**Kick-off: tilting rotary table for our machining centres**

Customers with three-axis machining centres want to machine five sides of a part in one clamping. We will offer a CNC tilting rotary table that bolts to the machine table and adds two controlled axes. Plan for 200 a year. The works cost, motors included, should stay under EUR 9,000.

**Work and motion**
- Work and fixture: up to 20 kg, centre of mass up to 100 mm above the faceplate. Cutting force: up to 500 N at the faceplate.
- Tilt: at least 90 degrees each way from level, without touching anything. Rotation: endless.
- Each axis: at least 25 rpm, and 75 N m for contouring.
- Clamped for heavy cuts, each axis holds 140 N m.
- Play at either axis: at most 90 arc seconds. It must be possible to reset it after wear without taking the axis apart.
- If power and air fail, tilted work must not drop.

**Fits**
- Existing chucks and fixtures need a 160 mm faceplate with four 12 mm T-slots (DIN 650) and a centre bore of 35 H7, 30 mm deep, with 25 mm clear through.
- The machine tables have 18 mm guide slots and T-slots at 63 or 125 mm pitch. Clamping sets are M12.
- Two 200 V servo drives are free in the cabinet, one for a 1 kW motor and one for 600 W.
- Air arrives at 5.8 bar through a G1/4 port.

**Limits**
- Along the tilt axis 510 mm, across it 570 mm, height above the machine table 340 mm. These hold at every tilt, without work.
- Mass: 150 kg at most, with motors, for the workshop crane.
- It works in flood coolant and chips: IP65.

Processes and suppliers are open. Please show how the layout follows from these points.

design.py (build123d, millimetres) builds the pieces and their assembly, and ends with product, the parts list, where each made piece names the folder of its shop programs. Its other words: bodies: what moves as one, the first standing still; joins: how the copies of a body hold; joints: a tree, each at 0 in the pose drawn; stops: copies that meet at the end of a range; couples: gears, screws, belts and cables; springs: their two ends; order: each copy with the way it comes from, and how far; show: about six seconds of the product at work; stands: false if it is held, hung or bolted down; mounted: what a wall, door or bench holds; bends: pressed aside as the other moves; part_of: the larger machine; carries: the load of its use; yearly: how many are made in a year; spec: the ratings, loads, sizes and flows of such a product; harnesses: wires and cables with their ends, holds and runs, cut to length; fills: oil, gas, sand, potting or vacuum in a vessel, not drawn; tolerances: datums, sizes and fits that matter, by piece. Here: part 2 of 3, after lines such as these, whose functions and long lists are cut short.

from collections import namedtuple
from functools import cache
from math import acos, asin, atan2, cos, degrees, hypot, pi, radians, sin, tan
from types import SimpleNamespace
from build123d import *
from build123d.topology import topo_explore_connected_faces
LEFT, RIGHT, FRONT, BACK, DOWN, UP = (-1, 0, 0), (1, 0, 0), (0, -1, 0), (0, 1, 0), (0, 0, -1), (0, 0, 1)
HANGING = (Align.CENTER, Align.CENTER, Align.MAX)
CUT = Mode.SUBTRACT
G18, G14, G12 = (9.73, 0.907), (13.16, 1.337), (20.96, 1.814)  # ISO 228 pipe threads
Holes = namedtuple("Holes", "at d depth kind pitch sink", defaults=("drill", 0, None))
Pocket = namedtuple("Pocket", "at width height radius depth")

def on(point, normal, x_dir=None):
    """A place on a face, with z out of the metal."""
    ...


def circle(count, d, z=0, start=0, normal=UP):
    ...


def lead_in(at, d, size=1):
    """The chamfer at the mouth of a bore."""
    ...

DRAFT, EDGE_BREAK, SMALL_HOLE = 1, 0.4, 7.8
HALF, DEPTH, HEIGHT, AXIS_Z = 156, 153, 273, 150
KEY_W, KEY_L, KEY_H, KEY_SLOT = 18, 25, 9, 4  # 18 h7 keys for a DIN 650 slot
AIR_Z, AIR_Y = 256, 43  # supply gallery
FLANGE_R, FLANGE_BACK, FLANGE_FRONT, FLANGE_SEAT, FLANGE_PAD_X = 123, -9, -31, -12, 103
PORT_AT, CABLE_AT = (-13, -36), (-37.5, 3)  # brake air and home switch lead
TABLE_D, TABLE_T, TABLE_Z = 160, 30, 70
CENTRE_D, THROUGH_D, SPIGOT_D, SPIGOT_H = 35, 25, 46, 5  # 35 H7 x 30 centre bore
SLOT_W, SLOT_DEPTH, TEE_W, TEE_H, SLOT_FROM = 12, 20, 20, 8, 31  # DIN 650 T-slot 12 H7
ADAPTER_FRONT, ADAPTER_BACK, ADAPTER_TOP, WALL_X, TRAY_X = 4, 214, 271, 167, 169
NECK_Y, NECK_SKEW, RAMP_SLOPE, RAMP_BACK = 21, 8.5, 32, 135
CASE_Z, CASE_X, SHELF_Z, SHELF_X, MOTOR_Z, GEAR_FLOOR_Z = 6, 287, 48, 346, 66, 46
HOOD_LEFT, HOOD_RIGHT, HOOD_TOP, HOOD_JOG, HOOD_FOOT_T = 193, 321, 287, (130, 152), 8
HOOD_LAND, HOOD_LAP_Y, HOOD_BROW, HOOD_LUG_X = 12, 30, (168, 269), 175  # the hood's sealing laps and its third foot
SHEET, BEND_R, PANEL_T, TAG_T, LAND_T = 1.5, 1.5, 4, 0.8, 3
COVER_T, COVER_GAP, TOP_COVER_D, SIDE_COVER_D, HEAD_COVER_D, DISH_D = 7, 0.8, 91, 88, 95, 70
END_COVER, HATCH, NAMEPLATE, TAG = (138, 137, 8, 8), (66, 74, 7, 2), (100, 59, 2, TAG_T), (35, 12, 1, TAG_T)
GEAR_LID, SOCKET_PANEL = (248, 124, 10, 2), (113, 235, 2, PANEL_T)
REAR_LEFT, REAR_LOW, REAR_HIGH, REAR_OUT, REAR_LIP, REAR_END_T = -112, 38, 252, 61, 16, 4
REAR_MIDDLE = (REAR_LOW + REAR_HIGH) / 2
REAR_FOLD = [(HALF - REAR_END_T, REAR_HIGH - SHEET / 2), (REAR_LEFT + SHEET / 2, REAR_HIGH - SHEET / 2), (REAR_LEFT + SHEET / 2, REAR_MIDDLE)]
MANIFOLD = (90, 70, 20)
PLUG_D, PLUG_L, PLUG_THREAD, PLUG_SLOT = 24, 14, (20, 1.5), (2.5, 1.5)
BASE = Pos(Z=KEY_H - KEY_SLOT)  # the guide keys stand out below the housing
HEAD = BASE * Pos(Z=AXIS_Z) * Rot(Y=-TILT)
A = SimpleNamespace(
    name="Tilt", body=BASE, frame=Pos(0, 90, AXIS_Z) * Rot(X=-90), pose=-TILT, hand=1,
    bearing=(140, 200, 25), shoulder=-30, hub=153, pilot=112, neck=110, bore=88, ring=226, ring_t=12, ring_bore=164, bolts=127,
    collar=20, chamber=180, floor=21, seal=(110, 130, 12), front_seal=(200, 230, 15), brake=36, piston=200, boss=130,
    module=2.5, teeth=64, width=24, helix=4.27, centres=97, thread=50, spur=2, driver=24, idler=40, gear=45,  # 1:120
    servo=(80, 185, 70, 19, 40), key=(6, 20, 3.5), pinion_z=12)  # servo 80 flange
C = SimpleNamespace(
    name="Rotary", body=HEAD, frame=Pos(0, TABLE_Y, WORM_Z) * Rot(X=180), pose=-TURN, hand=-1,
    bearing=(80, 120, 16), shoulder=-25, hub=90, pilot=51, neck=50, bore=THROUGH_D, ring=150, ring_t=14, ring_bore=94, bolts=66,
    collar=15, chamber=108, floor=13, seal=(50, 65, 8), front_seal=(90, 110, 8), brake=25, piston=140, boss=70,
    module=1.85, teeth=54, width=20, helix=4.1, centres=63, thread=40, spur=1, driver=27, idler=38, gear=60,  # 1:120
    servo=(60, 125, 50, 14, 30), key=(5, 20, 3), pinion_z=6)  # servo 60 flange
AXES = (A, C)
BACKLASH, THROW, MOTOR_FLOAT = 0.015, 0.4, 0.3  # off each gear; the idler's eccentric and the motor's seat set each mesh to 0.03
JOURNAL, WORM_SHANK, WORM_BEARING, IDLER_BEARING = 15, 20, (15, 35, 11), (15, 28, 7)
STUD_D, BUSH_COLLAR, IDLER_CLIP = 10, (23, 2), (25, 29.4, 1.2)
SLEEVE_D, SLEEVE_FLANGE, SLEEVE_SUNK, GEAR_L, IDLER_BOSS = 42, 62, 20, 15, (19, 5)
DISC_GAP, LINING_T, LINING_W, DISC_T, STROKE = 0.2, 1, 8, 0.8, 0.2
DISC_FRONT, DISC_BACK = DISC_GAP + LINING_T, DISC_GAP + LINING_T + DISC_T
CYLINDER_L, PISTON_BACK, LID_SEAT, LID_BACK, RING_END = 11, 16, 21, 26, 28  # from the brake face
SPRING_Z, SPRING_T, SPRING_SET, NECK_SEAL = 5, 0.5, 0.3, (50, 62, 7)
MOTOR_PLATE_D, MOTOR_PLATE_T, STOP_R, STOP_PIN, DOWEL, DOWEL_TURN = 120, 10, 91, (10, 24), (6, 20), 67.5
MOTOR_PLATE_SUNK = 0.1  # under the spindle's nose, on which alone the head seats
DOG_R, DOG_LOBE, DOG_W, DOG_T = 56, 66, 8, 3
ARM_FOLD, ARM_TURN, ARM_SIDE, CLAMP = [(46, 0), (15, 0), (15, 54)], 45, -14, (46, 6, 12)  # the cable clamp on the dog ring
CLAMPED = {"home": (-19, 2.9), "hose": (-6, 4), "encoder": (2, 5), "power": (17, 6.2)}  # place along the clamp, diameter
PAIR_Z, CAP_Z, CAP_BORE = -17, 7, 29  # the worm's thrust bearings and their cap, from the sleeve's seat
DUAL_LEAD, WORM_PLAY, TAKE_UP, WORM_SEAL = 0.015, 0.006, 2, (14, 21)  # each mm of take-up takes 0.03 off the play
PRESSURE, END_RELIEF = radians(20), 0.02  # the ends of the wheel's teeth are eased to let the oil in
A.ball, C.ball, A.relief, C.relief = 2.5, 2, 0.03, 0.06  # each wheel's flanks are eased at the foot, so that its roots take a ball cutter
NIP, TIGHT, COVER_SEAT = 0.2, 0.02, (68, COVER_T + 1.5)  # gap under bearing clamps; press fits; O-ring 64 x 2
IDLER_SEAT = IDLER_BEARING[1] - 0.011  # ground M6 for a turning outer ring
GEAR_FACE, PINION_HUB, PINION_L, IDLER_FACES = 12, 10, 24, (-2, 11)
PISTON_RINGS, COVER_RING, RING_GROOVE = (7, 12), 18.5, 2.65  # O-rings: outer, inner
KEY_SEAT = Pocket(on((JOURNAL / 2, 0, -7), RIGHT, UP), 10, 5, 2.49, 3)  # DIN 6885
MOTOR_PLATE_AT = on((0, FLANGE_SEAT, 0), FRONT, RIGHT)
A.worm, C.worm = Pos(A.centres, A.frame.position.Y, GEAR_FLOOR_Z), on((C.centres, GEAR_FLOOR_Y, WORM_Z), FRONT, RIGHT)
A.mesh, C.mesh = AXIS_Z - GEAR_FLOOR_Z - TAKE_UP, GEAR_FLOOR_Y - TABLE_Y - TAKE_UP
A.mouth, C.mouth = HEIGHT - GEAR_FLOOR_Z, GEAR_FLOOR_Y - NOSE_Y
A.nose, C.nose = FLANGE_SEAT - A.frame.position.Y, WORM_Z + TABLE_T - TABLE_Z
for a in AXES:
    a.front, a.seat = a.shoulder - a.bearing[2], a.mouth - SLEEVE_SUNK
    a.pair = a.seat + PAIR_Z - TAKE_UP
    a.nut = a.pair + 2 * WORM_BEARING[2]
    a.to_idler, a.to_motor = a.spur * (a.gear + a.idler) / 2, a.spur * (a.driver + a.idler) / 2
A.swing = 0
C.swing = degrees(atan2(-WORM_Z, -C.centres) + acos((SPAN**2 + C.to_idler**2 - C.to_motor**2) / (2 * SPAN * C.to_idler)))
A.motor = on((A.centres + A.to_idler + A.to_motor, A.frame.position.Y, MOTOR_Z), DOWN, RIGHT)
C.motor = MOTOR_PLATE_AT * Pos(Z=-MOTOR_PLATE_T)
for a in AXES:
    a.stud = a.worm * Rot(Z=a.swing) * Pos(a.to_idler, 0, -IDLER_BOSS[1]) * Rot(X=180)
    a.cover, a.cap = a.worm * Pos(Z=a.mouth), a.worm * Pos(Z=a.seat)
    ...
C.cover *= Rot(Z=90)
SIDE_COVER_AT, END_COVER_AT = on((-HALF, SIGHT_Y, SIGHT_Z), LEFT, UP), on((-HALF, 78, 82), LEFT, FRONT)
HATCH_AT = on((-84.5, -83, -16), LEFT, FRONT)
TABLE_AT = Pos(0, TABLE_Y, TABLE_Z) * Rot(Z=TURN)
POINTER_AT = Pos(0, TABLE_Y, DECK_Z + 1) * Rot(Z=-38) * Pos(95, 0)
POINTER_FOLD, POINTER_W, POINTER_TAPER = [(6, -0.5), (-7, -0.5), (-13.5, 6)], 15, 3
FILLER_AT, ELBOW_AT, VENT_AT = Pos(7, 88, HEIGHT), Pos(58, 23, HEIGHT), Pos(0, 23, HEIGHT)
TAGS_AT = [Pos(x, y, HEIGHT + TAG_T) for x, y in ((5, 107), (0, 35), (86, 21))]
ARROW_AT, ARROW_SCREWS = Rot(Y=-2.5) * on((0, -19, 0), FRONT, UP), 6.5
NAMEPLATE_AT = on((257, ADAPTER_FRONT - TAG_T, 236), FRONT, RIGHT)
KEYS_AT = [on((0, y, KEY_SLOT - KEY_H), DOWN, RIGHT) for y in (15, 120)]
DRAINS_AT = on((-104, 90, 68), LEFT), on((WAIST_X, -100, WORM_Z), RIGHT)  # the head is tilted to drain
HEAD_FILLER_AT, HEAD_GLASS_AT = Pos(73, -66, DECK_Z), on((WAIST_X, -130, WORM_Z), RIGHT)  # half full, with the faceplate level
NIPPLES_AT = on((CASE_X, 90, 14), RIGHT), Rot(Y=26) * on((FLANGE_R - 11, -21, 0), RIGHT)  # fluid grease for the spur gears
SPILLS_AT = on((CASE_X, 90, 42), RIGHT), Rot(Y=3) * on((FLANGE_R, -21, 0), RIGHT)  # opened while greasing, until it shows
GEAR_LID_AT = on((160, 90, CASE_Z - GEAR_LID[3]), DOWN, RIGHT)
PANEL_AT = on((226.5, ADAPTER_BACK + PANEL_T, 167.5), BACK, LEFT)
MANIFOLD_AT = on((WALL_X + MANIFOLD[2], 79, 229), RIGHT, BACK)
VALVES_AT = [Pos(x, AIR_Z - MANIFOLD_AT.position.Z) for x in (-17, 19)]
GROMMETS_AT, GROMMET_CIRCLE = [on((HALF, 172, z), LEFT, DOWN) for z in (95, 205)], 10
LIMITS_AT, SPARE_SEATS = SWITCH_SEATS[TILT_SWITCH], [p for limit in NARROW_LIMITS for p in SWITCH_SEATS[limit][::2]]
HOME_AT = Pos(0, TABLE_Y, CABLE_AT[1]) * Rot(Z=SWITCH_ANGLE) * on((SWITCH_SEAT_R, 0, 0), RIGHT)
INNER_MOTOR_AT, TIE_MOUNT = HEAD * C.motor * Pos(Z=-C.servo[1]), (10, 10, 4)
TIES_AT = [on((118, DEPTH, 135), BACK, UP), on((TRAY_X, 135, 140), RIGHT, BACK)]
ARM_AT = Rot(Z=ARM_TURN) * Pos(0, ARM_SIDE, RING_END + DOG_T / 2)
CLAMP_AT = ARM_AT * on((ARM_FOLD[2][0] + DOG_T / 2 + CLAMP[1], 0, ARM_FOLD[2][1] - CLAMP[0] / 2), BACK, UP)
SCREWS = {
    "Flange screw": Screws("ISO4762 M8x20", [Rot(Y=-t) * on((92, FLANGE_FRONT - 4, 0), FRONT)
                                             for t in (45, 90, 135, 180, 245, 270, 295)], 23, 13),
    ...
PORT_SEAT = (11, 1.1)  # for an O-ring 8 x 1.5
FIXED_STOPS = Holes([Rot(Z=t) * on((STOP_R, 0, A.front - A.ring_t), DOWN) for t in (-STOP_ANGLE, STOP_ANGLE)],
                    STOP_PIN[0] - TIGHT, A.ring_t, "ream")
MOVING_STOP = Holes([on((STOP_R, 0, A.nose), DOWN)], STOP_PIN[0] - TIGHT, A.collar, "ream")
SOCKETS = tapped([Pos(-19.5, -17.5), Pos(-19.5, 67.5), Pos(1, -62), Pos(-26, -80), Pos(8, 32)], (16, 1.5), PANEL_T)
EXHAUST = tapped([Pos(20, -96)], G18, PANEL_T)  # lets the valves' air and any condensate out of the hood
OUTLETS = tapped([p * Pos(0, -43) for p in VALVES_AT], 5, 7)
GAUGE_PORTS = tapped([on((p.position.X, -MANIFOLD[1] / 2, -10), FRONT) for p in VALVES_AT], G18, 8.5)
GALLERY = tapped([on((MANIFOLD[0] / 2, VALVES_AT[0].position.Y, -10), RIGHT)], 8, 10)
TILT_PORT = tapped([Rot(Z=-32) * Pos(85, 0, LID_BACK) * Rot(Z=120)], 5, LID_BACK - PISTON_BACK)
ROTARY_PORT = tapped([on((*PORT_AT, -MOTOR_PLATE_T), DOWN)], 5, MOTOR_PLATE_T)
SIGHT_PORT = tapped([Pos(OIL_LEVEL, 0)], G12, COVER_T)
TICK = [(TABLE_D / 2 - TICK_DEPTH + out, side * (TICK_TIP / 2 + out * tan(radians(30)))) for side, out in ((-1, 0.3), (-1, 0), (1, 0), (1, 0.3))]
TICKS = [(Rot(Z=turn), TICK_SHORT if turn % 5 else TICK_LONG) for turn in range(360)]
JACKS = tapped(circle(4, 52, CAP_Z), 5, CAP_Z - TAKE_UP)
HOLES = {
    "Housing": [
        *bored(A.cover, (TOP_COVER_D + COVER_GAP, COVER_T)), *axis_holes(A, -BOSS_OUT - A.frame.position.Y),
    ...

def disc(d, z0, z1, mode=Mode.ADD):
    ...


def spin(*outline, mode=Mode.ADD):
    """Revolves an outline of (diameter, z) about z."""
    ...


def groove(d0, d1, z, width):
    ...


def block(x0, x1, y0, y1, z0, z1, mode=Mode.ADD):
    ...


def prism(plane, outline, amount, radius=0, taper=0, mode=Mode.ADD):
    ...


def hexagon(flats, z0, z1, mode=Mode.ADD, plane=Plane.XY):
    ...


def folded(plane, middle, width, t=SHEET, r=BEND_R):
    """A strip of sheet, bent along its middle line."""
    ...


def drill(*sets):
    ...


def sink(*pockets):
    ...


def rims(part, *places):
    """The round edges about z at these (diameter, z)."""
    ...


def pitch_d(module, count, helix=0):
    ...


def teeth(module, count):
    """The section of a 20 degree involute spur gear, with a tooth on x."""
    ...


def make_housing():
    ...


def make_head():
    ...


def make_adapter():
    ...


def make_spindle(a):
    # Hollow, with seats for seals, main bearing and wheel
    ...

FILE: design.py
def make_bearing_ring(a):
    """Clamps the main bearing's outer ring. The rotary one also carries the top seal."""
    top = a.front - a.ring_t
    with BuildPart() as ring:
        disc(a.ring - 0.06, top, a.front)
        disc(a.ring_bore, top, a.front, CUT)
        disc(a.bearing[1] - a.bearing[2], a.front - 1, a.front, CUT)
        if a is C:
            disc(a.front_seal[1], top, top + a.front_seal[2], CUT)
        chamfer(rims(ring, (a.ring, top), (a.ring, a.front), (a.front_seal[1], top)), 0.5)
        drill(*HOLES[f"{a.name} bearing ring"])
    return ring.part


def faceplate_blank():
    with BuildPart() as blank:
        disc(TABLE_D, -TABLE_T, 0)
        disc(SPIGOT_D - 0.02, -TABLE_T - SPIGOT_H, 0)
        disc(CENTRE_D, -TABLE_T, 0, CUT)
        disc(THROUGH_D, -TABLE_T - SPIGOT_H, 0, CUT)
        chamfer(rims(blank, (TABLE_D, 0), (CENTRE_D, 0), (SPIGOT_D, -TABLE_T - SPIGOT_H)), 0.6)
        chamfer(rims(blank, (TABLE_D, -TABLE_T)), EDGE_BREAK)
    return blank.part


def make_faceplate():
    def slots(width, depth, height, taper=0):
        with BuildSketch(Plane.XY.offset(-depth)) as floor:
            with PolarLocations(SLOT_FROM + TABLE_D / 4, 4):
                SlotCenterToCenter(TABLE_D / 2, width)
        extrude(floor.sketch, height, taper=taper, mode=CUT)

    with BuildPart() as plate:
        add(faceplate_blank())
        slots(SLOT_W, SLOT_DEPTH, SLOT_DEPTH)
        slots(TEE_W, SLOT_DEPTH, TEE_H)
        ends = [e for e in plate.edges().filter_by_position(Axis.Z, -SLOT_DEPTH - 1, -1) if hypot(e.center().X, e.center().Y) > TABLE_D / 2 - 1]
        chamfer([e for e in ends if round(e.center().Z) != TEE_H - SLOT_DEPTH], EDGE_BREAK)  # flanks and floor, where the slots leave the rim
        slots(SLOT_W, EDGE_BREAK, 1, -45)
        holes = SCREWS["Faceplate screw"].holes
        drill(holes, *[lead_in(p, holes.sink[0], EDGE_BREAK) for p in holes.at])
        vee = Pos(Z=-TABLE_T) * Face(Wire.make_polygon(TICK))
        add([turn * Solid.extrude(vee, (0, 0, length)) for turn, length in TICKS], mode=CUT)
    return plate.part


def make_pointer():
    _, root, tip = [Vector(x, 0, z) for x, z in POINTER_FOLD]
    reach, half = (tip - root).length, POINTER_W / 2
    with BuildPart() as pointer:
        folded(Plane.XZ.offset(-half), POINTER_FOLD, POINTER_W, 1, 1)
        with BuildSketch(Plane(root, tip - root, (tip - root).cross(Vector(BACK)))):
            Polygon((POINTER_TAPER, half), (reach, 0.4), (reach, half), align=None)
            mirror(about=Plane.XZ)
        extrude(amount=1, both=True, mode=CUT)
        drill(SCREWS["Pointer screw"].holes)
    return pointer.part


# Worm drives
def lead(a):
    return round(pi * a.module / cos(radians(a.helix)), 3)


def worm_d(a):
    return round(2 * a.centres - pitch_d(a.module, a.teeth, a.helix), 2)


def worm_flank(a, side):
    """Lead and root offset of a flank of the gap at the mesh. The leads differ, so the thread thickens toward the nose."""
    return round((1 - side * DUAL_LEAD) * lead(a), 3), side * (lead(a) / 4 - 1.25 * a.module * tan(PRESSURE))


def worm_blank(a):
    tail, nose, crest = -GEAR_L - 6, a.nut + 6, worm_d(a) + 2 * a.module
    with BuildPart() as blank:
        disc(JOURNAL, tail, nose)  # M15 x 1 at both ends
        disc(WORM_SHANK, WORM_BEARING[2], a.pair)
        disc(crest, a.mesh - a.thread / 2, a.mesh + a.thread / 2)
        chamfer(rims(blank, (crest, a.mesh - a.thread / 2), (crest, a.mesh + a.thread / 2)), 0.5)
        chamfer(rims(blank, (JOURNAL, tail), (JOURNAL, nose), (WORM_SHANK, WORM_BEARING[2])), 0.8)
        for z in (-GEAR_L, a.nut - 2):
            groove(JOURNAL - 1.6, JOURNAL + 1, z, 2)
    return blank.part


def make_worm(a):
    # The thread's feather edges are filed back before hardening, and drawn whole
    root, depth = worm_d(a) / 2 - 1.25 * a.module, 2.25 * a.module + 0.3
    with BuildPart() as worm:
        add(worm_blank(a))
        for turn in range(-4, 5):
            rails = []
            for side, rise in ((-1, 0), (-1, depth), (1, depth), (1, 0)):
                pitch, offset = worm_flank(a, side)
                z = a.mesh + offset + side * rise * tan(PRESSURE) + (turn - 0.5) * pitch
                rails.append(Edge.make_helix(pitch, pitch, root + rise, (0, 0, z)))
            walls = [Face.make_surface_from_curves(rails[k - 1], rails[k]) for k in range(4)]
            ends = [Face(Wire.make_polygon([rail @ t for rail in rails])) for t in (0, 1)]
            add(Solid(Shell(walls + ends)), mode=CUT, clean=False)
        sink(KEY_SEAT)
    return worm.part


def wheel_blank(a):
    with BuildPart() as blank:
        disc(round(pitch_d(a.module, a.teeth, a.helix) + 3 * a.module), -a.width / 2, a.width / 2)
        disc(a.hub, a.shoulder, 0)
        disc(a.pilot, a.shoulder, a.width / 2, CUT)
        chamfer(rims(blank, (a.pilot, a.shoulder)), 0.6)
    return blank.part


def throat_r(a):
    return worm_d(a) / 2 - a.module


def wheel_gap(a, z):
    """The section at z of a gap in the wheel: the points that the worm's two flanks touch as they roll through it."""
    core, crest = worm_d(a) / 2 - 1.25 * a.module, worm_d(a) / 2 + 1.05 * a.module
    deep, floor = [(r**2 - z**2) ** 0.5 for r in (crest, crest + 0.2 * a.module)]
    step, play = 0.63 * a.module * (deep / crest) ** 3, WORM_PLAY / 2 + END_RELIEF * (2 * z / a.width) ** 4

    def touch(side, k):
        (pitch, offset), reach = worm_flank(a, -a.hand * side), deep - k * step
        rolling, rise, out, x = pitch * a.teeth / 2 / pi, pitch / 2 / pi, hypot(reach, z), a.centres - reach
        flank = rise * atan2(z, reach) + side * (abs(offset) + (out - core) * tan(PRESSURE) - play - a.relief * max(0, 1 - k / 2) ** 3)
        y = (x - rolling) / (side * tan(PRESSURE) * reach / out - rise * z / out**2)
        return Vector(x, y, z).rotate(Axis.Z, degrees((flank - y) / rolling) + (side < 0) * 360 / a.teeth)

    left, right = [[touch(side, k) for k in range(5)] for side in (1, -1)]
    root = Vector(left[0].X + right[0].X, left[0].Y + right[0].Y).normalized() * (a.centres - floor) + (0, 0, z)
    return Face(Wire([Edge.make_spline(left[::-1], parameters=list(range(5))), Edge.make_three_point_arc(left[0], root, right[0]),
                      Edge.make_spline(right, parameters=list(range(5))), Edge.make_line(right[-1], left[-1])]))


def make_wheel(a):
    """A throated worm wheel, whose teeth wrap the worm and bear on it along lines."""
    with BuildPart() as wheel:
        add(wheel_blank(a))
        Torus(a.centres, throat_r(a), mode=CUT)
        drill(*HOLES[f"{a.name} wheel"], a.dowel_seats)
        gap = loft([wheel_gap(a, k * (a.width + 0.4) / 8) for k in range(-4, 5)], mode=Mode.PRIVATE)
        with PolarLocations(0, a.teeth):
            add(gap, mode=CUT, clean=False)
    return wheel.part


@cache
def make_worm_sleeve():
    """Carries the worm's thrust bearings. Jack screws lift it and the cap's screws draw it down: the play is set in place."""
    with BuildPart() as sleeve:
        disc(SLEEVE_FLANGE, TAKE_UP, CAP_Z)
        disc(SLEEVE_D - 0.03, PAIR_Z - 3, CAP_Z)
        disc(WORM_BEARING[1], PAIR_Z, CAP_Z, CUT)
        disc(CAP_BORE, PAIR_Z - 3, CAP_Z, CUT)
        chamfer(rims(sleeve, (SLEEVE_D, PAIR_Z - 3), (WORM_BEARING[1], CAP_Z)), 0.5)
        drill(*HOLES["Worm sleeve"])
    return sleeve.part


@cache
def make_worm_cap():
    with BuildPart() as cap:
        disc(SLEEVE_FLANGE, CAP_Z, CAP_Z + 3)
        disc(WORM_BEARING[1] - 0.1, PAIR_Z + 2 * WORM_BEARING[2] - TIGHT, CAP_Z)  # faced to suit, so that it nips the bearings
        disc(CAP_BORE, 0, CAP_Z + 3, CUT)
        drill(*HOLES["Worm cap"])
    return cap.part


@cache
def make_idler_bush():
    """An eccentric under the idler's bearing. A pin spanner turns it, and the shoulder screw locks it."""
    bore, _, width = IDLER_BEARING
    with BuildPart() as bush:
        disc(bore, NIP, width)
        disc(BUSH_COLLAR[0], width, width + BUSH_COLLAR[1])
        drill(*HOLES["Idler bush"])
    return bush.part


def keyway(shaft, key):
    """How far a DIN 6885 hub's keyway reaches from the axis."""
    return shaft / 2 + {5: 2.3, 6: 2.8}[key]


def make_pinion(a):
    shaft, key = a.servo[3], a.key[0]
    with BuildPart() as pinion:
        extrude(Pos(Z=PINION_HUB) * teeth(a.spur, a.driver), PINION_L - PINION_HUB)
        disc(a.pinion_hub, 0, PINION_HUB)
        disc(shaft, 0, PINION_L, CUT)
        block(0, keyway(shaft, key), -key / 2, key / 2, 0, PINION_L, CUT)
        drill(a.grub)
    return pinion.part


def make_idler(a):
    _, seat, width = IDLER_BEARING
    with BuildPart() as idler:
        extrude(Pos(Z=IDLER_FACES[0]) * teeth(a.spur, a.idler), IDLER_FACES[1] - IDLER_FACES[0])
        disc(IDLER_SEAT, 0, IDLER_FACES[1], CUT)
        disc(seat - 3, *IDLER_FACES, CUT)
        groove(seat - 1, IDLER_CLIP[1], width, 1.3)  # DIN 472
    return idler.part


def make_gear(a):
    with BuildPart() as gear:
        extrude(Pos(Z=-GEAR_L) * teeth(a.spur, a.gear), GEAR_FACE)
        disc(26, -GEAR_L, 0)
        disc(JOURNAL, -GEAR_L, 0, CUT)
        block(0, keyway(JOURNAL, KEY_SEAT.height), -KEY_SEAT.height / 2, KEY_SEAT.height / 2, -GEAR_L, 0, CUT)
    return gear.part


def make_motor_plate():
    with BuildPart() as plate:
        disc(MOTOR_PLATE_D - 0.04, -MOTOR_PLATE_T, -MOTOR_PLATE_SUNK)
        disc(C.servo[2] + MOTOR_FLOAT, -MOTOR_PLATE_T, 0, CUT)
        chamfer(rims(plate, (MOTOR_PLATE_D, -MOTOR_PLATE_T)), 0.6)
        drill(*HOLES["Motor plate"])
    return plate.part


# Brakes: air behind a ring piston takes up STROKE, dishes the thin disc by DISC_GAP and pinches its linings against the casting.
# At 5.8 bar and a friction of 0.3 they hold 480 N m on A and 210 on C, for a rating of 140
def make_brake_disc(a):
    with BuildPart() as blade:
        disc(a.lining[1], DISC_FRONT, DISC_BACK)
        disc(a.bore, 0, DISC_BACK, CUT)
        drill(*HOLES[f"{a.name} disc ring"])
    return blade.part


def make_disc_ring(a):
    with BuildPart() as ring:
        disc(a.neck, DISC_BACK, RING_END)
        disc(a.bore, 0, RING_END, CUT)
        chamfer(rims(ring, (a.neck, RING_END), (a.bore, RING_END)), 0.6)
        drill(*HOLES[f"{a.name} disc ring"])
    return ring.part


def make_return_spring(a):
    """A flat ring, screwed to the cover's boss and to the piston: it takes the piston's torque without play, and draws it back.
    At rest the piston's seat dishes it by SPRING_SET."""
    with BuildPart() as spring:
        disc(a.lining[0] - 1, SPRING_Z, SPRING_Z + SPRING_T)
        disc(a.neck + 1, SPRING_Z, SPRING_Z + SPRING_T, CUT)
        drill(SCREWS[f"{a.name} boss screw"].holes, SCREWS[f"{a.name} piston screw"].holes)
    return spring.part


def make_piston(a):
    rim, seat = DISC_BACK + LINING_T + STROKE, SPRING_Z + SPRING_T - SPRING_SET
    with BuildPart() as piston:
        disc(a.piston - 0.1, rim, CYLINDER_L)
        disc(a.piston - 5, rim, PISTON_BACK - 0.6)  # air reaches the back round this step
        disc(a.boss + 16, rim, PISTON_BACK)  # stop land
        disc(a.lining[0], rim, seat, CUT)
        disc(a.lining[0] - 18, rim, seat + 1.5, CUT)  # room for the spring to flex
        disc(a.boss, rim, PISTON_BACK, CUT)
        groove(a.piston - 5.3, a.piston + 1, PISTON_RINGS[0] - 2, 4)
        groove(a.boss - 1, a.boss + 3.3, PISTON_RINGS[1] - RING_GROOVE / 2, RING_GROOVE)
        drill(*HOLES[f"{a.name} piston"])
    return piston.part


def make_cylinder_cover(a):
    face = SPRING_Z + SPRING_T
    with BuildPart() as cover:
        disc(a.piston + 20.5, LID_SEAT, LID_BACK)
        disc(a.spigot - 0.05, PISTON_BACK, LID_SEAT)
        disc(a.boss - 0.1, face, PISTON_BACK)
        disc(a.neck + 0.6, 0, LID_BACK, CUT)
        if a is C:
            disc(NECK_SEAL[1], LID_BACK - NECK_SEAL[2], LID_BACK, CUT)  # a lip seal, facing out, keeps the coolant off the brake
        chamfer(rims(cover, (a.boss, face), (NECK_SEAL[1], LID_BACK)), 1)
        groove(a.spigot - 3, a.spigot + 1, COVER_RING - RING_GROOVE / 2, RING_GROOVE)
        drill(*HOLES[f"{a.name} cylinder cover"])
    return cover.part


def dog_plate():
    with BuildPart() as plate:
        with BuildSketch(Plane.XY.offset(RING_END)):
            Circle(DOG_R)
            Rectangle(DOG_LOBE, DOG_W, align=(Align.MIN, Align.CENTER))
            Circle(A.bore / 2 - 1, mode=CUT)
        extrude(amount=DOG_T)
        drill(*HOLES["Tilt disc ring"])
    return plate.part


def make_dog_ring():
    """Its lobe trips the tilt axis's home and overtravel switches; an arm, bent up from its middle, carries the cable clamp."""
    with BuildPart() as dog:
        add(dog_plate())
        folded(Plane(ARM_AT * Plane.XZ.offset(-CLAMP[2] / 2).location), ARM_FOLD, CLAMP[2], DOG_T, DOG_T)
        drill(SCREWS["Clamp screw"].threads(CLAMP_AT))
    return dog.part


@cache
def make_cable_clamp():
    """One of two like jaws that grip the head's cables and hose where they leave the tilt spindle."""
    with BuildPart() as jaw:
        Box(*CLAMP, align=(Align.CENTER, Align.MIN, Align.CENTER))
        drill(SCREWS["Clamp screw"].holes, *[Holes([Pos(x, 0, CLAMP[2] / 2)], d - NIP, CLAMP[2]) for x, d in CLAMPED.values()])
    return jaw.part


def make_manifold():
    with BuildPart() as manifold:
        Box(*MANIFOLD, align=HANGING)
        drill(*HOLES["Manifold"])
    return manifold.part


# Covers
def make_round_cover(name, d):
    with BuildPart() as cover:
        disc(d, -COVER_T, 0)
        chamfer(rims(cover, (d, 0)), 0.5)
        if name != "Side cover":
            disc(SLEEVE_FLANGE, -COVER_T, 2 - COVER_T, CUT)  # clears the cap's screws
        if name == "Head cover":
            spin((0, 0), (0, -2), (DISH_D - 4, -2), (DISH_D, 0), mode=CUT)
        drill(*HOLES[name])
    return cover.part


def make_plate(size, *holes):
    with BuildPart() as plate:
        with BuildSketch():
            RectangleRounded(*size[:3])
        extrude(amount=-size[3])
        drill(*holes)
    return plate.part


def make_arrow_tag():
    arc = degrees(TAG[0] / FLANGE_R)
    with BuildPart() as tag:
        with BuildSketch(Plane.XZ.rotated((0, 0, -arc / 2))):
            with Locations((FLANGE_R + TAG_T / 2, 0)):
                Rectangle(TAG_T, TAG[1])
        revolve(revolution_arc=arc)
        drill(SCREWS["Arrow screw"].holes._replace(depth=2))
    return tag.part


def hood_outline(inset=0):
    """The hood from above, from the adapter's neck round to the socket panel."""
    left, right, front, side = HOOD_LEFT + inset, HOOD_RIGHT - inset, ADAPTER_FRONT + inset, CASE_X - inset
    back, mitre = ADAPTER_BACK + PANEL_T + SHEET - inset, inset * tan(atan2(HOOD_RIGHT - CASE_X, HOOD_JOG[1] - HOOD_JOG[0]) / 2)
    return [(left, HOOD_LAP_Y), (left, front), (right, front), (right, HOOD_JOG[0] - mitre),
            (side, HOOD_JOG[1] - mitre), (side, back), (CASE_X - 20, back)]


def make_hood_wall():
    with BuildPart() as wall:
        folded(Plane.XY.offset(MOTOR_Z), hood_outline(SHEET / 2), HOOD_TOP - SHEET - MOTOR_Z)
        back = ADAPTER_BACK + PANEL_T
        block(HOOD_BROW[0], CASE_X - 10, back, back + SHEET, HOOD_BROW[1], HOOD_TOP - SHEET)  # laps the socket panel's top edge
        drill(*HOLES["Hood wall"])
    return wall.part


def make_hood_top():
    """It lies on the adapter's neck and ledge, as far as the crest."""
    *outline, (_, back) = hood_outline()[1:]
    crest = [(HOOD_LEFT - (back - NECK_Y) * tan(radians(NECK_SKEW)), back), (HOOD_LEFT, NECK_Y)]
    with BuildPart() as top:
        prism(Plane.XY.offset(HOOD_TOP - SHEET), outline + crest, SHEET, radius=BEND_R + SHEET)
    return top.part


def make_hood_flange():
    """The land inside the hood's lower edge that is bedded on the shelf"""
    outer, inner = hood_outline(SHEET)[2:5], hood_outline(SHEET + HOOD_LAND)[2:5]
    left, back = HOOD_LEFT + SHEET, ADAPTER_BACK - 0.5
    outline = [(left, outer[0][1]), *outer, (outer[2][0], back), (inner[2][0], back), *inner[::-1], (left, inner[0][1])]
    with BuildPart() as flange:
        prism(Plane.XY.offset(MOTOR_Z), outline, LAND_T, radius=BEND_R)
    return flange.part


def make_hood_lug():
    with BuildPart() as lug:
        block(HOOD_LUG_X, HOOD_LEFT, ADAPTER_FRONT, NECK_Y - 0.5, MOTOR_Z, MOTOR_Z + HOOD_FOOT_T)
        drill(*HOLES["Hood lug"])
    return lug.part


def make_hood_foot():
    with BuildPart() as foot:
        block(HOOD_RIGHT, SHELF_X, ADAPTER_FRONT, HOOD_JOG[0] - 3, MOTOR_Z, MOTOR_Z + HOOD_FOOT_T)
        drill(*HOLES["Hood foot"])
    return foot.part


# A box, welded tight all round, guards the cable loop and the tilt switches
def make_rear_cover():
    outline = [(REAR_LEFT, REAR_LOW), (HALF - REAR_END_T, REAR_LOW), (HALF - REAR_END_T, REAR_HIGH), (REAR_LEFT, REAR_HIGH)]
    with BuildPart() as cover:
        prism(Plane.XZ.offset(-DEPTH - REAR_OUT), outline, SHEET)
        fillet(cover.edges().filter_by(Axis.Y).group_by(Axis.X)[0], BEND_R + SHEET)
        fillet(cover.edges().group_by(Axis.Y)[-1], EDGE_BREAK)  # brushed
    return cover.part


@cache
def make_rear_wall():
    """The roof and half the side. A second one, turned over, is the floor and the other half."""
    with BuildPart() as wall:
        folded(Plane.XZ.offset(SHEET - DEPTH - REAR_OUT), REAR_FOLD, REAR_OUT - SHEET - LAND_T)
    return wall.part


def make_rear_flange():
    with BuildPart() as flange:
        block(REAR_LEFT - REAR_LIP, HALF, DEPTH, DEPTH + LAND_T, REAR_LOW - REAR_LIP, REAR_HIGH + REAR_LIP)
        block(REAR_LEFT + SHEET, HALF, DEPTH, DEPTH + LAND_T, REAR_LOW + SHEET, REAR_HIGH - SHEET, CUT)
        block(HALF - REAR_END_T, HALF, DEPTH, DEPTH + LAND_T, REAR_LOW, REAR_HIGH, CUT)
        drill(SCREWS["Rear cover screw"].holes._replace(d=5))
    return flange.part


def make_rear_end():
    """It is drawn against the adapter, round the two grommets."""
    with BuildPart() as plate:
        block(HALF - REAR_END_T, HALF, DEPTH, DEPTH + REAR_OUT, REAR_LOW, REAR_HIGH)
        sink(*[Pocket(on(p.position - (0, 15, 0), RIGHT, BACK), 60, 30, 14, REAR_END_T) for p in GROMMETS_AT])
        drill(*HOLES["Rear end"])
    return plate.part


def plug_blank():
    with BuildPart() as plug:
        disc(PLUG_D, -3, 0)
        disc(PLUG_THREAD[0], -PLUG_L, 0)
        chamfer(rims(plug, (PLUG_THREAD[0], -PLUG_L)), 1)
        groove(PLUG_THREAD[0] - 2.4, PLUG_D, -6, 3)  # thread relief
    return plug.part


def make_filler_plug():
    with BuildPart() as plug:
        add(plug_blank())
        Box(PLUG_D, *PLUG_SLOT, align=HANGING, mode=CUT)
    return plug.part


@cache
def make_guide_key():
    with BuildPart() as key:
        Box(KEY_W - 0.02, KEY_L, KEY_H, align=HANGING)
        drill(SCREWS["Key screw"].holes)
    return key.part


# Bought parts, by their outlines: bearings without balls, rollers or seal lips
@cache
def make_screw(size):
    d, length = map(int, size.split(" M")[1].split("x"))
    across, high = {"ISO4762": (1.5 * d + 1, d), "ISO7380": (1.9 * d, 0.55 * d), "ISO7045": (1.6 * d + 0.8, 0.8 * d), "ISO4026": (d, 0)}[size[:7]]
    with BuildPart() as screw:
        disc(d, -length, 0)
        if high:
            disc(across, 0, high)
            fillet(rims(screw, (across, high)), 0.1 * d if high == d else 0.8 * high)
        hexagon(0.75 * d if high == d else 0.5 * d, high - 0.4 * d, high, CUT)
    return screw.part


def screws(name, *places):
    return [place * seat * make_screw(SCREWS[name].size) for place in places for seat in SCREWS[name].seats]


@cache
def make_ring(bore, d, width):
    with BuildPart() as ring:
        disc(d, 0, width)
        if bore:
            disc(bore, 0, width, CUT)
    return ring.part


@cache
def make_clip(bore, d, width):
    with BuildPart() as clip:
        add(make_ring(bore, d, width))
        block(0, d, -3, 3, 0, width, CUT)
    return clip.part


def make_grommet(*cables):
    with BuildPart() as grommet:
        disc(23, HALF - TRAY_X - 2, 2)
        groove(20.4, 24, HALF - TRAY_X, TRAY_X - HALF)
        drill(*[Holes([p], d, 20) for p, d in zip(circle(len(cables), GROMMET_CIRCLE, 2), cables)])
    return grommet.part


@cache
def make_tie_mount():
    with BuildPart() as mount:
        Box(*TIE_MOUNT, align=(Align.CENTER, Align.CENTER, Align.MIN))
        block(-2, 2, -6, 6, 1.2, 2.8, CUT)
    return mount.part


def make_inner_ring(bore, d, width):
    return make_ring(bore, bore + 0.32 * (d - bore), width)


@cache
def make_outer_ring(bore, d, width):
    with BuildPart() as ring:
        add(make_ring(d - 0.32 * (d - bore), d, width))
        add(Pos(Z=0.3) * make_ring(bore + 0.32 * (d - bore) + 0.06, d, width - 0.6))
    return ring.part


@cache
def make_shaft_seal(shaft, d, width):
    with BuildPart() as seal:
        spin((shaft + 2, 0), (d + 0.2, 0), (d + 0.2, width), (shaft + 2, width), (shaft - 0.8, width / 2))
    return seal.part


@cache
def make_o_ring(bore, cord):
    with BuildPart() as ring:
        Torus((bore + cord) / 2, cord / 2)
    return ring.part


@cache
def make_lock_nut():
    with BuildPart() as nut:
        add(make_ring(JOURNAL, 25, 5))
        with PolarLocations(12.5, 4):
            Box(4, 4, 12, mode=CUT)
    return nut.part


@cache
def make_key(width, length):
    """A DIN 6885 A key along z, standing on x = 0."""
    with BuildPart() as key:
        with BuildSketch(Plane.YZ):
            SlotOverall(length, width, rotation=90)
        extrude(amount=width)
    return key.part


def key_place(a):
    return Pos(a.servo[3] / 2 - a.key[2], 0, a.pinion_z + PINION_L / 2 - 1)


def make_servo(a):
    side, length, spigot, shaft, _ = a.servo
    mount = SCREWS[f"{a.name} motor screw"]
    with BuildPart() as servo:
        with BuildSketch():
            Rectangle(side, side)
            Circle(side * 2 / 3, mode=Mode.INTERSECT)
        extrude(amount=-length)
        with Locations(*[Pos(p.position * 1.1) * Pos(Z=0.8) for p in mount.at]):
            Cylinder(1.8 * mount.d, length, align=HANGING, mode=CUT)
        disc(spigot, 0, 3)
        disc(shaft + 0.06, -40, 3, CUT)
        drill(mount.holes)
    return servo.part


def make_servo_shaft(a):
    with BuildPart() as shaft:
        disc(a.servo[3], -40, a.servo[4])
        add(key_place(a) * make_key(*a.key[:2]), mode=CUT)
    return shaft.part


@cache
def make_shoulder_screw():
    with BuildPart() as screw:
        disc(16, 0, 7)
        disc(10, -16, 0)
        disc(8, -29, 0)
        hexagon(5, 3, 7, CUT)
    return screw.part


@cache
def make_fitting(thread, length, flats, high, barrel=0, reach=0, bore=0):
    """A screw-in part: thread below z = 0, then a hexagon and a barrel."""
    with BuildPart() as fitting:
        disc(thread, -length, 0)
        hexagon(flats, 0, high)
        if barrel:
            disc(barrel, 0, reach)
        if bore:
            disc(bore, -length, reach, CUT)
    return fitting.part


def make_sight_glass():
    with BuildPart() as glass:
        add(make_fitting(G12[0], 9, 22, 4.5, 20, 9))
        disc(17, 1, 9, CUT)
    return glass.part


def make_elbow():
    bend = Plane((0, 0, 18), RIGHT, BACK)
    with BuildPart() as elbow:
        disc(G14[0], -10, 0)
        disc(17, 0, 5)
        disc(14, 0, 7)
        with Locations((0, 0, 27)):
            Box(16, 17, 20, align=HANGING)
        with Locations(bend * Pos(Z=22)):
            Cylinder(7.5, 22, align=HANGING)
        fillet([e for e in elbow.edges().filter_by(GeomType.LINE) if e.center().Z > 10 and e.center().Y < 8], 4)
        with Locations(bend * Pos(Z=32)):
            Cylinder(5.5, 12, align=HANGING)
        hexagon(16, 31, 46, plane=bend)
        chamfer(elbow.edges().group_by(Axis.Y)[-1], 1.2)
        disc(6, -10, 21, CUT)
        drill(Holes([bend.location * Pos(Z=46)], 5, 46, sink=(8, 12)))
    return elbow.part


@cache
def make_hose_elbow():
    with BuildPart() as elbow:
        add(make_fitting(5, 4, 8, 3, 8, 13))
        with Locations(on((0, -15, 8.5), FRONT)):
            Cylinder(3.9, 15, align=HANGING)
        disc(2.5, -4, 10, CUT)
        drill(Holes([on((0, -15, 8.5), FRONT)], 2.4, 15))
    return elbow.part


@cache
def make_valve():
    with BuildPart() as valve:
        block(-13, 13, -13, 5, 0, 15)
        block(-7.5, 7.5, -33, -13, 0.5, 15)
        drill(SCREWS["Valve screw"].holes)
    return valve.part


@cache
def make_limit_switch():
    with BuildPart() as switch:
        Box(8, 30, 8, align=HANGING)
        drill(SCREWS["Switch screw"].holes)
    return switch.part


if __name__ == "__main__":
    PAIR = (*WORM_BEARING[:2], 2 * WORM_BEARING[2])
    assembly = Compound(children=[
        BASE * make_housing(),  # Housing-1
        HEAD * make_head(),  # Head-1
        BASE * make_adapter(),  # Adapter-1
        HEAD * TABLE_AT * make_faceplate(),  # Faceplate-1
        HEAD * POINTER_AT * make_pointer(),  # Pointer-1
        HEAD * MOTOR_PLATE_AT * make_motor_plate(),  # Motor plate-1
        A.disc * make_dog_ring(),  # Dog ring-1
        *[A.disc * CLAMP_AT * Rot(X=turn) * make_cable_clamp() for turn in (0, 180)],  # Cable clamp
        BASE * MANIFOLD_AT * make_manifold(),  # Manifold-1

        A.spindle * make_spindle(A),  # Tilt spindle-1
        A.spindle * make_wheel(A),  # Tilt wheel-1
        A.fixed * make_bearing_ring(A),  # Tilt bearing ring-1
        A.shaft * make_worm(A),  # Tilt worm-1
        A.shaft * make_gear(A),  # Tilt gear-1
        A.idler_at * make_idler(A),  # Tilt idler-1
        A.pinion * make_pinion(A),  # Tilt pinion-1
        A.disc * make_brake_disc(A),  # Tilt brake disc-1
        A.disc * make_disc_ring(A),  # Tilt disc ring-1
        A.cylinder * make_piston(A),  # Tilt piston-1
        A.cylinder * make_cylinder_cover(A),  # Tilt cylinder cover-1
        BASE * A.motor * make_servo(A),  # Tilt servo-1
        A.rotor * make_servo_shaft(A),  # Tilt servo shaft-1
        A.rotor * key_place(A) * make_key(*A.key[:2]),  # Tilt servo key-1
        A.fixed * Pos(Z=A.front) * make_inner_ring(*A.bearing),  # Tilt bearing inner-1
        A.fixed * Pos(Z=A.front) * make_outer_ring(*A.bearing),  # Tilt bearing outer-1
        A.fixed * Pos(Z=A.nose + 4) * make_shaft_seal(*A.front_seal),  # Tilt front seal-1
        A.fixed * Pos(Z=A.floor) * make_shaft_seal(*A.seal),  # Tilt rear seal-1
        A.cylinder * Pos(Z=PISTON_RINGS[0]) * make_o_ring(A.piston - 5.5, 3),  # Tilt piston O-ring-1
        A.cylinder * Pos(Z=PISTON_RINGS[1]) * make_o_ring(A.boss, 2),  # Tilt boss O-ring-1
        A.cylinder * Pos(Z=COVER_RING) * make_o_ring(A.spigot - 3, 2),  # Tilt cover O-ring-1
        A.cylinder * make_return_spring(A),  # Tilt return spring-1
        *[A.disc * Pos(Z=z) * make_ring(*A.lining) for z in (DISC_GAP, DISC_BACK)],  # Tilt lining

        C.spindle * make_spindle(C),  # Rotary spindle-1
        C.spindle * make_wheel(C),  # Rotary wheel-1
        C.fixed * make_bearing_ring(C),  # Rotary bearing ring-1
        C.shaft * make_worm(C),  # Rotary worm-1
        C.shaft * make_gear(C),  # Rotary gear-1
        C.idler_at * make_idler(C),  # Rotary idler-1
        C.pinion * make_pinion(C),  # Rotary pinion-1
        C.disc * make_brake_disc(C),  # Rotary brake disc-1
        C.disc * make_disc_ring(C),  # Rotary disc ring-1
        C.cylinder * make_piston(C),  # Rotary piston-1
        C.cylinder * make_cylinder_cover(C),  # Rotary cylinder cover-1
        HEAD * C.motor * make_servo(C),  # Rotary servo-1
        C.rotor * make_servo_shaft(C),  # Rotary servo shaft-1
        C.rotor * key_place(C) * make_key(*C.key[:2]),  # Rotary servo key-1
        C.fixed * Pos(Z=C.front) * make_inner_ring(*C.bearing),  # Rotary bearing inner-1
        C.fixed * Pos(Z=C.front) * make_outer_ring(*C.bearing),  # Rotary bearing outer-1
        C.fixed * Pos(Z=C.front - C.ring_t) * make_shaft_seal(*C.front_seal),  # Rotary front seal-1
        C.fixed * Pos(Z=C.floor) * make_shaft_seal(*C.seal),  # Rotary rear seal-1
        C.cylinder * Pos(Z=PISTON_RINGS[0]) * make_o_ring(C.piston - 5.5, 3),  # Rotary piston O-ring-1
        C.cylinder * Pos(Z=PISTON_RINGS[1]) * make_o_ring(C.boss, 2),  # Rotary boss O-ring-1
        C.cylinder * Pos(Z=COVER_RING) * make_o_ring(C.spigot - 3, 2),  # Rotary cover O-ring-1
        C.cylinder * Pos(Z=LID_BACK - NECK_SEAL[2]) * make_shaft_seal(*NECK_SEAL),  # Neck seal-1
        C.fixed * Pos(Z=C.front + 0.75) * make_o_ring(C.bearing[1] + 1, 2),  # Bearing O-ring-1
        C.cylinder * make_return_spring(C),  # Rotary return spring-1
        *[C.disc * Pos(Z=z) * make_ring(*C.lining) for z in (DISC_GAP, DISC_BACK)],  # Rotary lining

        *[a.body * a.cap * make_worm_sleeve() for a in AXES],  # Worm sleeve
        *[a.body * a.cap * make_worm_cap() for a in AXES],  # Worm cap
        *[a.body * a.cap * p * Pos(Z=8 - CAP_Z) * make_screw("ISO4026 M5x8") for a in AXES for p in JACKS.at],  # Jack screw
        *[a.shaft * Pos(Z=a.pair) * make_inner_ring(*PAIR) for a in AXES],  # Nose bearing inner
        *[a.shaft * Pos(Z=a.pair) * make_outer_ring(*PAIR) for a in AXES],  # Nose bearing outer
        *[a.shaft * make_inner_ring(*WORM_BEARING) for a in AXES],  # Tail bearing inner
        *[a.shaft * make_outer_ring(*WORM_BEARING) for a in AXES],  # Tail bearing outer
        *[a.shaft * Pos(Z=a.nut) * make_lock_nut() for a in AXES],  # Nose nut
        *[a.shaft * Pos(Z=-GEAR_L - 5) * make_lock_nut() for a in AXES],  # Tail nut
        *[a.body * a.worm * Pos(Z=WORM_SEAL[0]) * make_shaft_seal(WORM_SHANK, WORM_BEARING[1], 7) for a in AXES],  # Worm seal
        *[a.shaft * Pos(KEY_SEAT.at.position) * Pos(-KEY_SEAT.depth) * make_key(KEY_SEAT.height, KEY_SEAT.width) for a in AXES],  # Worm key
        *[a.pinion * on((0, a.servo[3] / 2 + 4, 5), BACK) * make_screw("ISO4026 M4x4") for a in AXES],  # Set screw
        *[a.idler_at * make_inner_ring(*IDLER_BEARING) for a in AXES],  # Idler bearing inner
        *[a.idler_at * make_outer_ring(*IDLER_BEARING) for a in AXES],  # Idler bearing outer
        *[a.idler_at * Pos(Z=IDLER_BEARING[2]) * make_clip(*IDLER_CLIP) for a in AXES],  # Idler circlip
        *[a.body * a.stud * make_idler_bush() for a in AXES],  # Idler bush
        *[a.body * a.post * Pos(Z=IDLER_BEARING[2] + BUSH_COLLAR[1]) * make_shoulder_screw() for a in AXES],  # Idler screw
        *[a.spindle * p * Pos(Z=-DOWEL[1] / 2) * make_ring(0, *DOWEL) for a in AXES for p in a.dowels.at],  # Wheel dowel
        *[A.fixed * p * Pos(Z=-FIXED_STOPS.depth) * make_ring(0, *STOP_PIN) for p in FIXED_STOPS.at],  # Stop pin
        A.spindle * MOVING_STOP.at[0] * Pos(Z=-A.collar - STOP_PIN[1] / 2) * make_ring(0, *STOP_PIN),  # Stop pin-3

        BASE * A.cover * make_round_cover("Top cover", TOP_COVER_D),  # Top cover-1

        BASE * SIDE_COVER_AT * make_round_cover("Side cover", SIDE_COVER_D),  # Side cover-1
        HEAD * C.cover * make_round_cover("Head cover", HEAD_COVER_D),  # Head cover-1
        BASE * END_COVER_AT * make_plate(END_COVER, *HOLES["End cover"]),  # End cover-1
        HEAD * HATCH_AT * make_plate(HATCH, SCREWS["Hatch screw"].holes),  # Hatch-1
        BASE * GEAR_LID_AT * make_plate(GEAR_LID, SCREWS["Gear lid screw"].holes),  # Gear lid-1
        BASE * PANEL_AT * make_plate(SOCKET_PANEL, *HOLES["Socket panel"]),  # Socket panel-1
        BASE * NAMEPLATE_AT * make_plate(NAMEPLATE, SCREWS["Nameplate screw"].holes),  # Nameplate-1
        *[BASE * p * make_plate(TAG, SCREWS["Tag screw"].holes) for p in TAGS_AT],  # Tag
        HEAD * ARROW_AT * make_arrow_tag(),  # Arrow tag-1
        BASE * make_hood_wall(),  # Hood wall-1
        BASE * make_hood_top(),  # Hood top-1
        BASE * make_hood_foot(),  # Hood foot-1
        BASE * make_hood_lug(),  # Hood lug-1
        BASE * make_hood_flange(),  # Hood flange-1
        BASE * make_rear_cover(),  # Rear cover-1
        BASE * make_rear_wall(),  # Rear wall-1
        BASE * Pos(0, 2 * DEPTH + REAR_OUT - SHEET + LAND_T, 2 * REAR_MIDDLE) * Rot(X=180) * make_rear_wall(),  # Rear wall-2
        BASE * make_rear_flange(),  # Rear flange-1
        BASE * make_rear_end(),  # Rear end-1
        BASE * FILLER_AT * make_filler_plug(),  # Filler plug-1
        *[BASE * p * make_guide_key() for p in KEYS_AT],  # Guide key

        BASE * ELBOW_AT * make_elbow(),  # Air elbow-1
        BASE * VENT_AT * make_screw("ISO4026 M10x8"),  # Vent plug-1
        BASE * SIDE_COVER_AT * SIGHT_PORT.at[0] * make_sight_glass(),  # Sight glass-1
        *[a.body * p * Pos(Z=-1) * make_fitting(G18[0], 6, 13, 5) for a, p in zip(AXES, DRAINS_AT)],  # Drain plug
        HEAD * HEAD_FILLER_AT * Pos(Z=-1) * make_fitting(G18[0], 6, 13, 5),  # Head filler-1
        HEAD * HEAD_GLASS_AT * Pos(Z=-1) * make_fitting(G14[0], 6, 17, 6),  # Head sight glass-1
        *[a.body * p * make_fitting(6, 5.5, 7, 3, 6.5, 10) for a, p in zip(AXES, NIPPLES_AT)],  # Grease nipple
        *[a.body * p * make_screw("ISO4026 M6x6") for a, p in zip(AXES, SPILLS_AT)],  # Spill plug
        *[BASE * MANIFOLD_AT * p * make_valve() for p in VALVES_AT],  # Brake valve
        *[BASE * MANIFOLD_AT * p * make_fitting(G18[0], 7, 14, 8, 13.8, 36) for p in GAUGE_PORTS.at],  # Pressure switch
        *[BASE * MANIFOLD_AT * p * make_hose_elbow() for p in OUTLETS.at],  # Hose elbow
        A.cylinder * TILT_PORT.at[0] * make_hose_elbow(),  # Hose elbow-3
        HEAD * MOTOR_PLATE_AT * ROTARY_PORT.at[0] * make_fitting(5, 4, 8, 5, 8, 17, 2.5),  # Hose fitting-1
        BASE * MANIFOLD_AT * GALLERY.at[0] * make_screw("ISO4026 M8x8"),  # Gallery plug-1
        *[BASE * on((x + PORT_SEAT[1] / 2, AIR_Y, AIR_Z), RIGHT) * make_o_ring(8, 1.5) for x in (HALF, WALL_X)],  # Port O-ring
        HEAD * MOTOR_PLATE_AT * Pos(*PORT_AT, (PORT_SEAT[1] - MOTOR_PLATE_SUNK) / 2) * make_o_ring(8, 1.5),  # Port O-ring-3
        *[p * Pos(Z=0.75 - COVER_SEAT[1]) * make_o_ring(64, 2) for p in (BASE * A.cover, BASE * SIDE_COVER_AT, HEAD * C.cover)],  # Lid O-ring
        BASE * FILLER_AT * Pos(Z=-4.5) * make_ring(20.2, PLUG_D, 1.5),  # Filler washer-1
        BASE * PANEL_AT * EXHAUST.at[0] * make_fitting(G18[0], 6, 13, 4, 11, 8),  # Exhaust silencer-1
        *[A.cylinder * p * make_limit_switch() for p in LIMITS_AT],  # Tilt switch
        HEAD * HOME_AT * make_fitting(8, 16, 10, 6),  # Home switch-1
        *[BASE * PANEL_AT * p * make_fitting(16, 8, 20, 4, 17, 18) for p in SOCKETS.at],  # Socket
        BASE * GROMMETS_AT[0] * make_grommet(5, 2.9, 4, 6.2),  # Lower grommet-1
        BASE * GROMMETS_AT[1] * make_grommet(4, 6),  # Upper grommet-1
        *[p * make_tie_mount() for p in TIES_AT],  # Tie mount

        *screws("Flange screw", HEAD),  # Flange screw
        *screws("Faceplate screw", HEAD * TABLE_AT),  # Faceplate screw
        *screws("Top cover screw", BASE * A.cover),  # Top cover screw
        *screws("Side cover screw", BASE * SIDE_COVER_AT),  # Side cover screw
        *screws("Head cover screw", HEAD * C.cover),  # Head cover screw
        *screws("End cover screw", BASE * END_COVER_AT),  # End cover screw
        *screws("Hatch screw", HEAD * HATCH_AT),  # Hatch screw
        *screws("Pointer screw", HEAD * POINTER_AT),  # Pointer screw
        *screws("Nameplate screw", BASE * NAMEPLATE_AT),  # Nameplate screw
        *screws("Tag screw", *[BASE * p for p in TAGS_AT]),  # Tag screw
        *screws("Arrow screw", HEAD * ARROW_AT),  # Arrow screw
        *screws("Adapter screw", BASE),  # Adapter screw
        *screws("Hood screw", BASE),  # Hood screw
        *screws("Hood back screw", BASE),  # Hood back screw
        *screws("Panel screw", BASE * PANEL_AT),  # Panel screw
        *screws("Rear cover screw", BASE),  # Rear cover screw
        *screws("Rear end screw", BASE),  # Rear end screw
        *screws("Clamp screw", A.disc * CLAMP_AT),  # Clamp screw
        *screws("Gear lid screw", BASE * GEAR_LID_AT),  # Gear lid screw
        *screws("Earth screw", BASE),  # Earth screw
        *screws("Key screw", *[BASE * p for p in KEYS_AT]),  # Key screw
        *screws("Manifold screw", BASE * MANIFOLD_AT),  # Manifold screw
        *screws("Valve screw", *[BASE * MANIFOLD_AT * p for p in VALVES_AT]),  # Valve screw
        *screws("Switch screw", *[A.cylinder * p for p in LIMITS_AT]),  # Switch screw
        *screws("Cap screw", *[a.body * a.cap for a in AXES]),  # Cap screw
        *screws("Motor plate screw", HEAD * MOTOR_PLATE_AT),  # Motor plate screw
        *screws("Tilt motor screw", BASE * A.motor),  # Tilt motor screw
        *screws("Rotary motor screw", HEAD * C.motor),  # Rotary motor screw
        *screws("Tilt ring screw", A.fixed),  # Tilt ring screw
        *screws("Rotary ring screw", C.fixed),  # Rotary ring screw
        *screws("Tilt wheel screw", A.spindle),  # Tilt wheel screw
        *screws("Rotary wheel screw", C.spindle),  # Rotary wheel screw
        *screws("Tilt disc screw", A.disc),  # Tilt disc screw
        *screws("Rotary disc screw", C.disc),  # Rotary disc screw
        *screws("Tilt cylinder screw", A.cylinder),  # Tilt cylinder screw
        *screws("Rotary cylinder screw", C.cylinder),  # Rotary cylinder screw
        *screws("Tilt boss screw", A.cylinder),  # Tilt boss screw
        *screws("Tilt piston screw", A.cylinder),  # Tilt piston screw
        *screws("Rotary boss screw", C.cylinder),  # Rotary boss screw
        *screws("Rotary piston screw", C.cylinder),  # Rotary piston screw
        *screws("Home dog", C.spindle),  # Home dog
    ])

STEEL = {"material": "steel", "finish": "steel"}
PAINT, IRON = "#dcdde6 paint", "cast iron GJL-300"


def both(*names):
    return [f"{a.name} {name}" for a in AXES for name in names]


def made(material, finish, *names, **more):
    return {n: {"folder": n.lower().replace(" ", "_"), "material": material, "finish": finish, **more} for n in names}


def bought(label, *names, **more):
    return {n: {"bought": label, **(more if "finish" in more or label.isupper() or label[:3] in ("ISO", "ORI") else STEEL | more)} for n in names}


def thread(size, end, start=0, male=True):
    return [{"male": male, "d": size[0], "pitch": size[1], "from": [0, 0, start], "to": [0, 0, end]}]


def each(name, sets=1, skip=0):
    count = len(SCREWS[name].at) if name in SCREWS else 1
    return [f"{name}-{k + 1}" for k in range(skip * count, (skip + sets) * count)]


def of(a, *names):
    """One axis's copies. A name in lower case is its own piece; the others are used on both axes."""
    return [copy for n in names for copy in (each(f"{a.name} {n}") if n[0].islower() else each(n, skip=AXES.index(a)))]


def dowels(a):
    return each("Wheel dowel", 2, 2 * AXES.index(a))


def spot(place, *offset):
    return [round(v, 3) for v in (place * Pos(*offset)).position]


def way(place):
    return Plane(place).z_dir


def put(copies, side, travel=60, **more):
    return {"put": copies, "from": side, "travel": travel, **more}


def unit(name, first, steps, side, travel, **more):
    return [{"group": name, "steps": [{"put": first}, *steps]}, put([f"@{name}"], side, travel, **more)]


def axis_pieces(a, servo, grams, bearing):
    n, size = a.name, "{}x{}x{}".format
    return {**bought(servo, f"{n} servo", finish="black paint", grams=grams), **bought(servo, f"{n} servo shaft"),
            **bought(f"parallel key DIN 6885 A {size(a.key[0], *a.key[:2])}", f"{n} servo key", material="steel C45"),
            **bought(f"crossed roller bearing {bearing} {size(*a.bearing)}, preloaded", f"{n} bearing inner", f"{n} bearing outer"),
            **bought(f"radial shaft seal DIN 3760 {size(*a.front_seal)}", f"{n} front seal", **RUBBER),
            **bought(f"radial shaft seal DIN 3760 {size(*a.seal)}", f"{n} rear seal", **RUBBER),
            **bought(f"ORING {a.piston - 5.5}x3", f"{n} piston O-ring"), **bought(f"ORING {a.boss}x2", f"{n} boss O-ring"),
            **bought(f"ORING {a.spigot - 3}x2", f"{n} cover O-ring"),
            **bought(f"moulded friction facing {size(*a.lining)}, friction 0.4", f"{n} lining", material="bakelite", finish="brown plastic")}


def axis_bodies(a):
    n = a.name.lower()
    return {f"{n} motor": of(a, "servo shaft", "servo key", "pinion", "Set screw"),
            f"{n} idler": of(a, "idler", "Idler bearing outer", "Idler circlip"),
            f"{n} worm": of(a, "worm", "gear", "Worm key", "Nose nut", "Tail nut", "Nose bearing inner", "Tail bearing inner"),
            f"{n} brake": of(a, "piston", "piston O-ring", "boss O-ring", "piston screw")}


def axis_joints(a, base, moves, ends=None):
    n, ratio = a.name.lower(), a.teeth * a.gear
    hinges = [(n, moves, a.fixed, 1), (f"{n} worm", f"{n} worm", a.shaft, a.teeth),
              (f"{n} idler", f"{n} idler", a.idler_at, -ratio / a.idler), (f"{n} motor", f"{n} motor", a.rotor, ratio / a.driver)]
    return [*[{"name": name, "type": "hinge", "on": base, "moves": body, "at": spot(at), "axis": way(a.fixed if gain == 1 else a.shaft),
               **({"range": sorted(gain * e for e in ends)} if ends else {})} for name, body, at, gain in hinges],
            {"name": f"{n} brake", "type": "slide", "on": base, "moves": f"{n} brake", "at": spot(a.cylinder),
             "axis": -way(a.fixed), "range": [0, STROKE]}]


def axis_couples(a):
    n = a.name.lower()
    return [{"follows": f"{n} idler", "drive": f"{n} motor", "ratio": -a.driver / a.idler, "between": of(a, "idler", "pinion")},
            {"follows": f"{n} worm", "drive": f"{n} idler", "ratio": -a.idler / a.gear, "between": of(a, "gear", "idler")},
            {"follows": n, "drive": f"{n} worm", "ratio": a.hand / a.teeth, "between": of(a, "wheel", "worm")}]
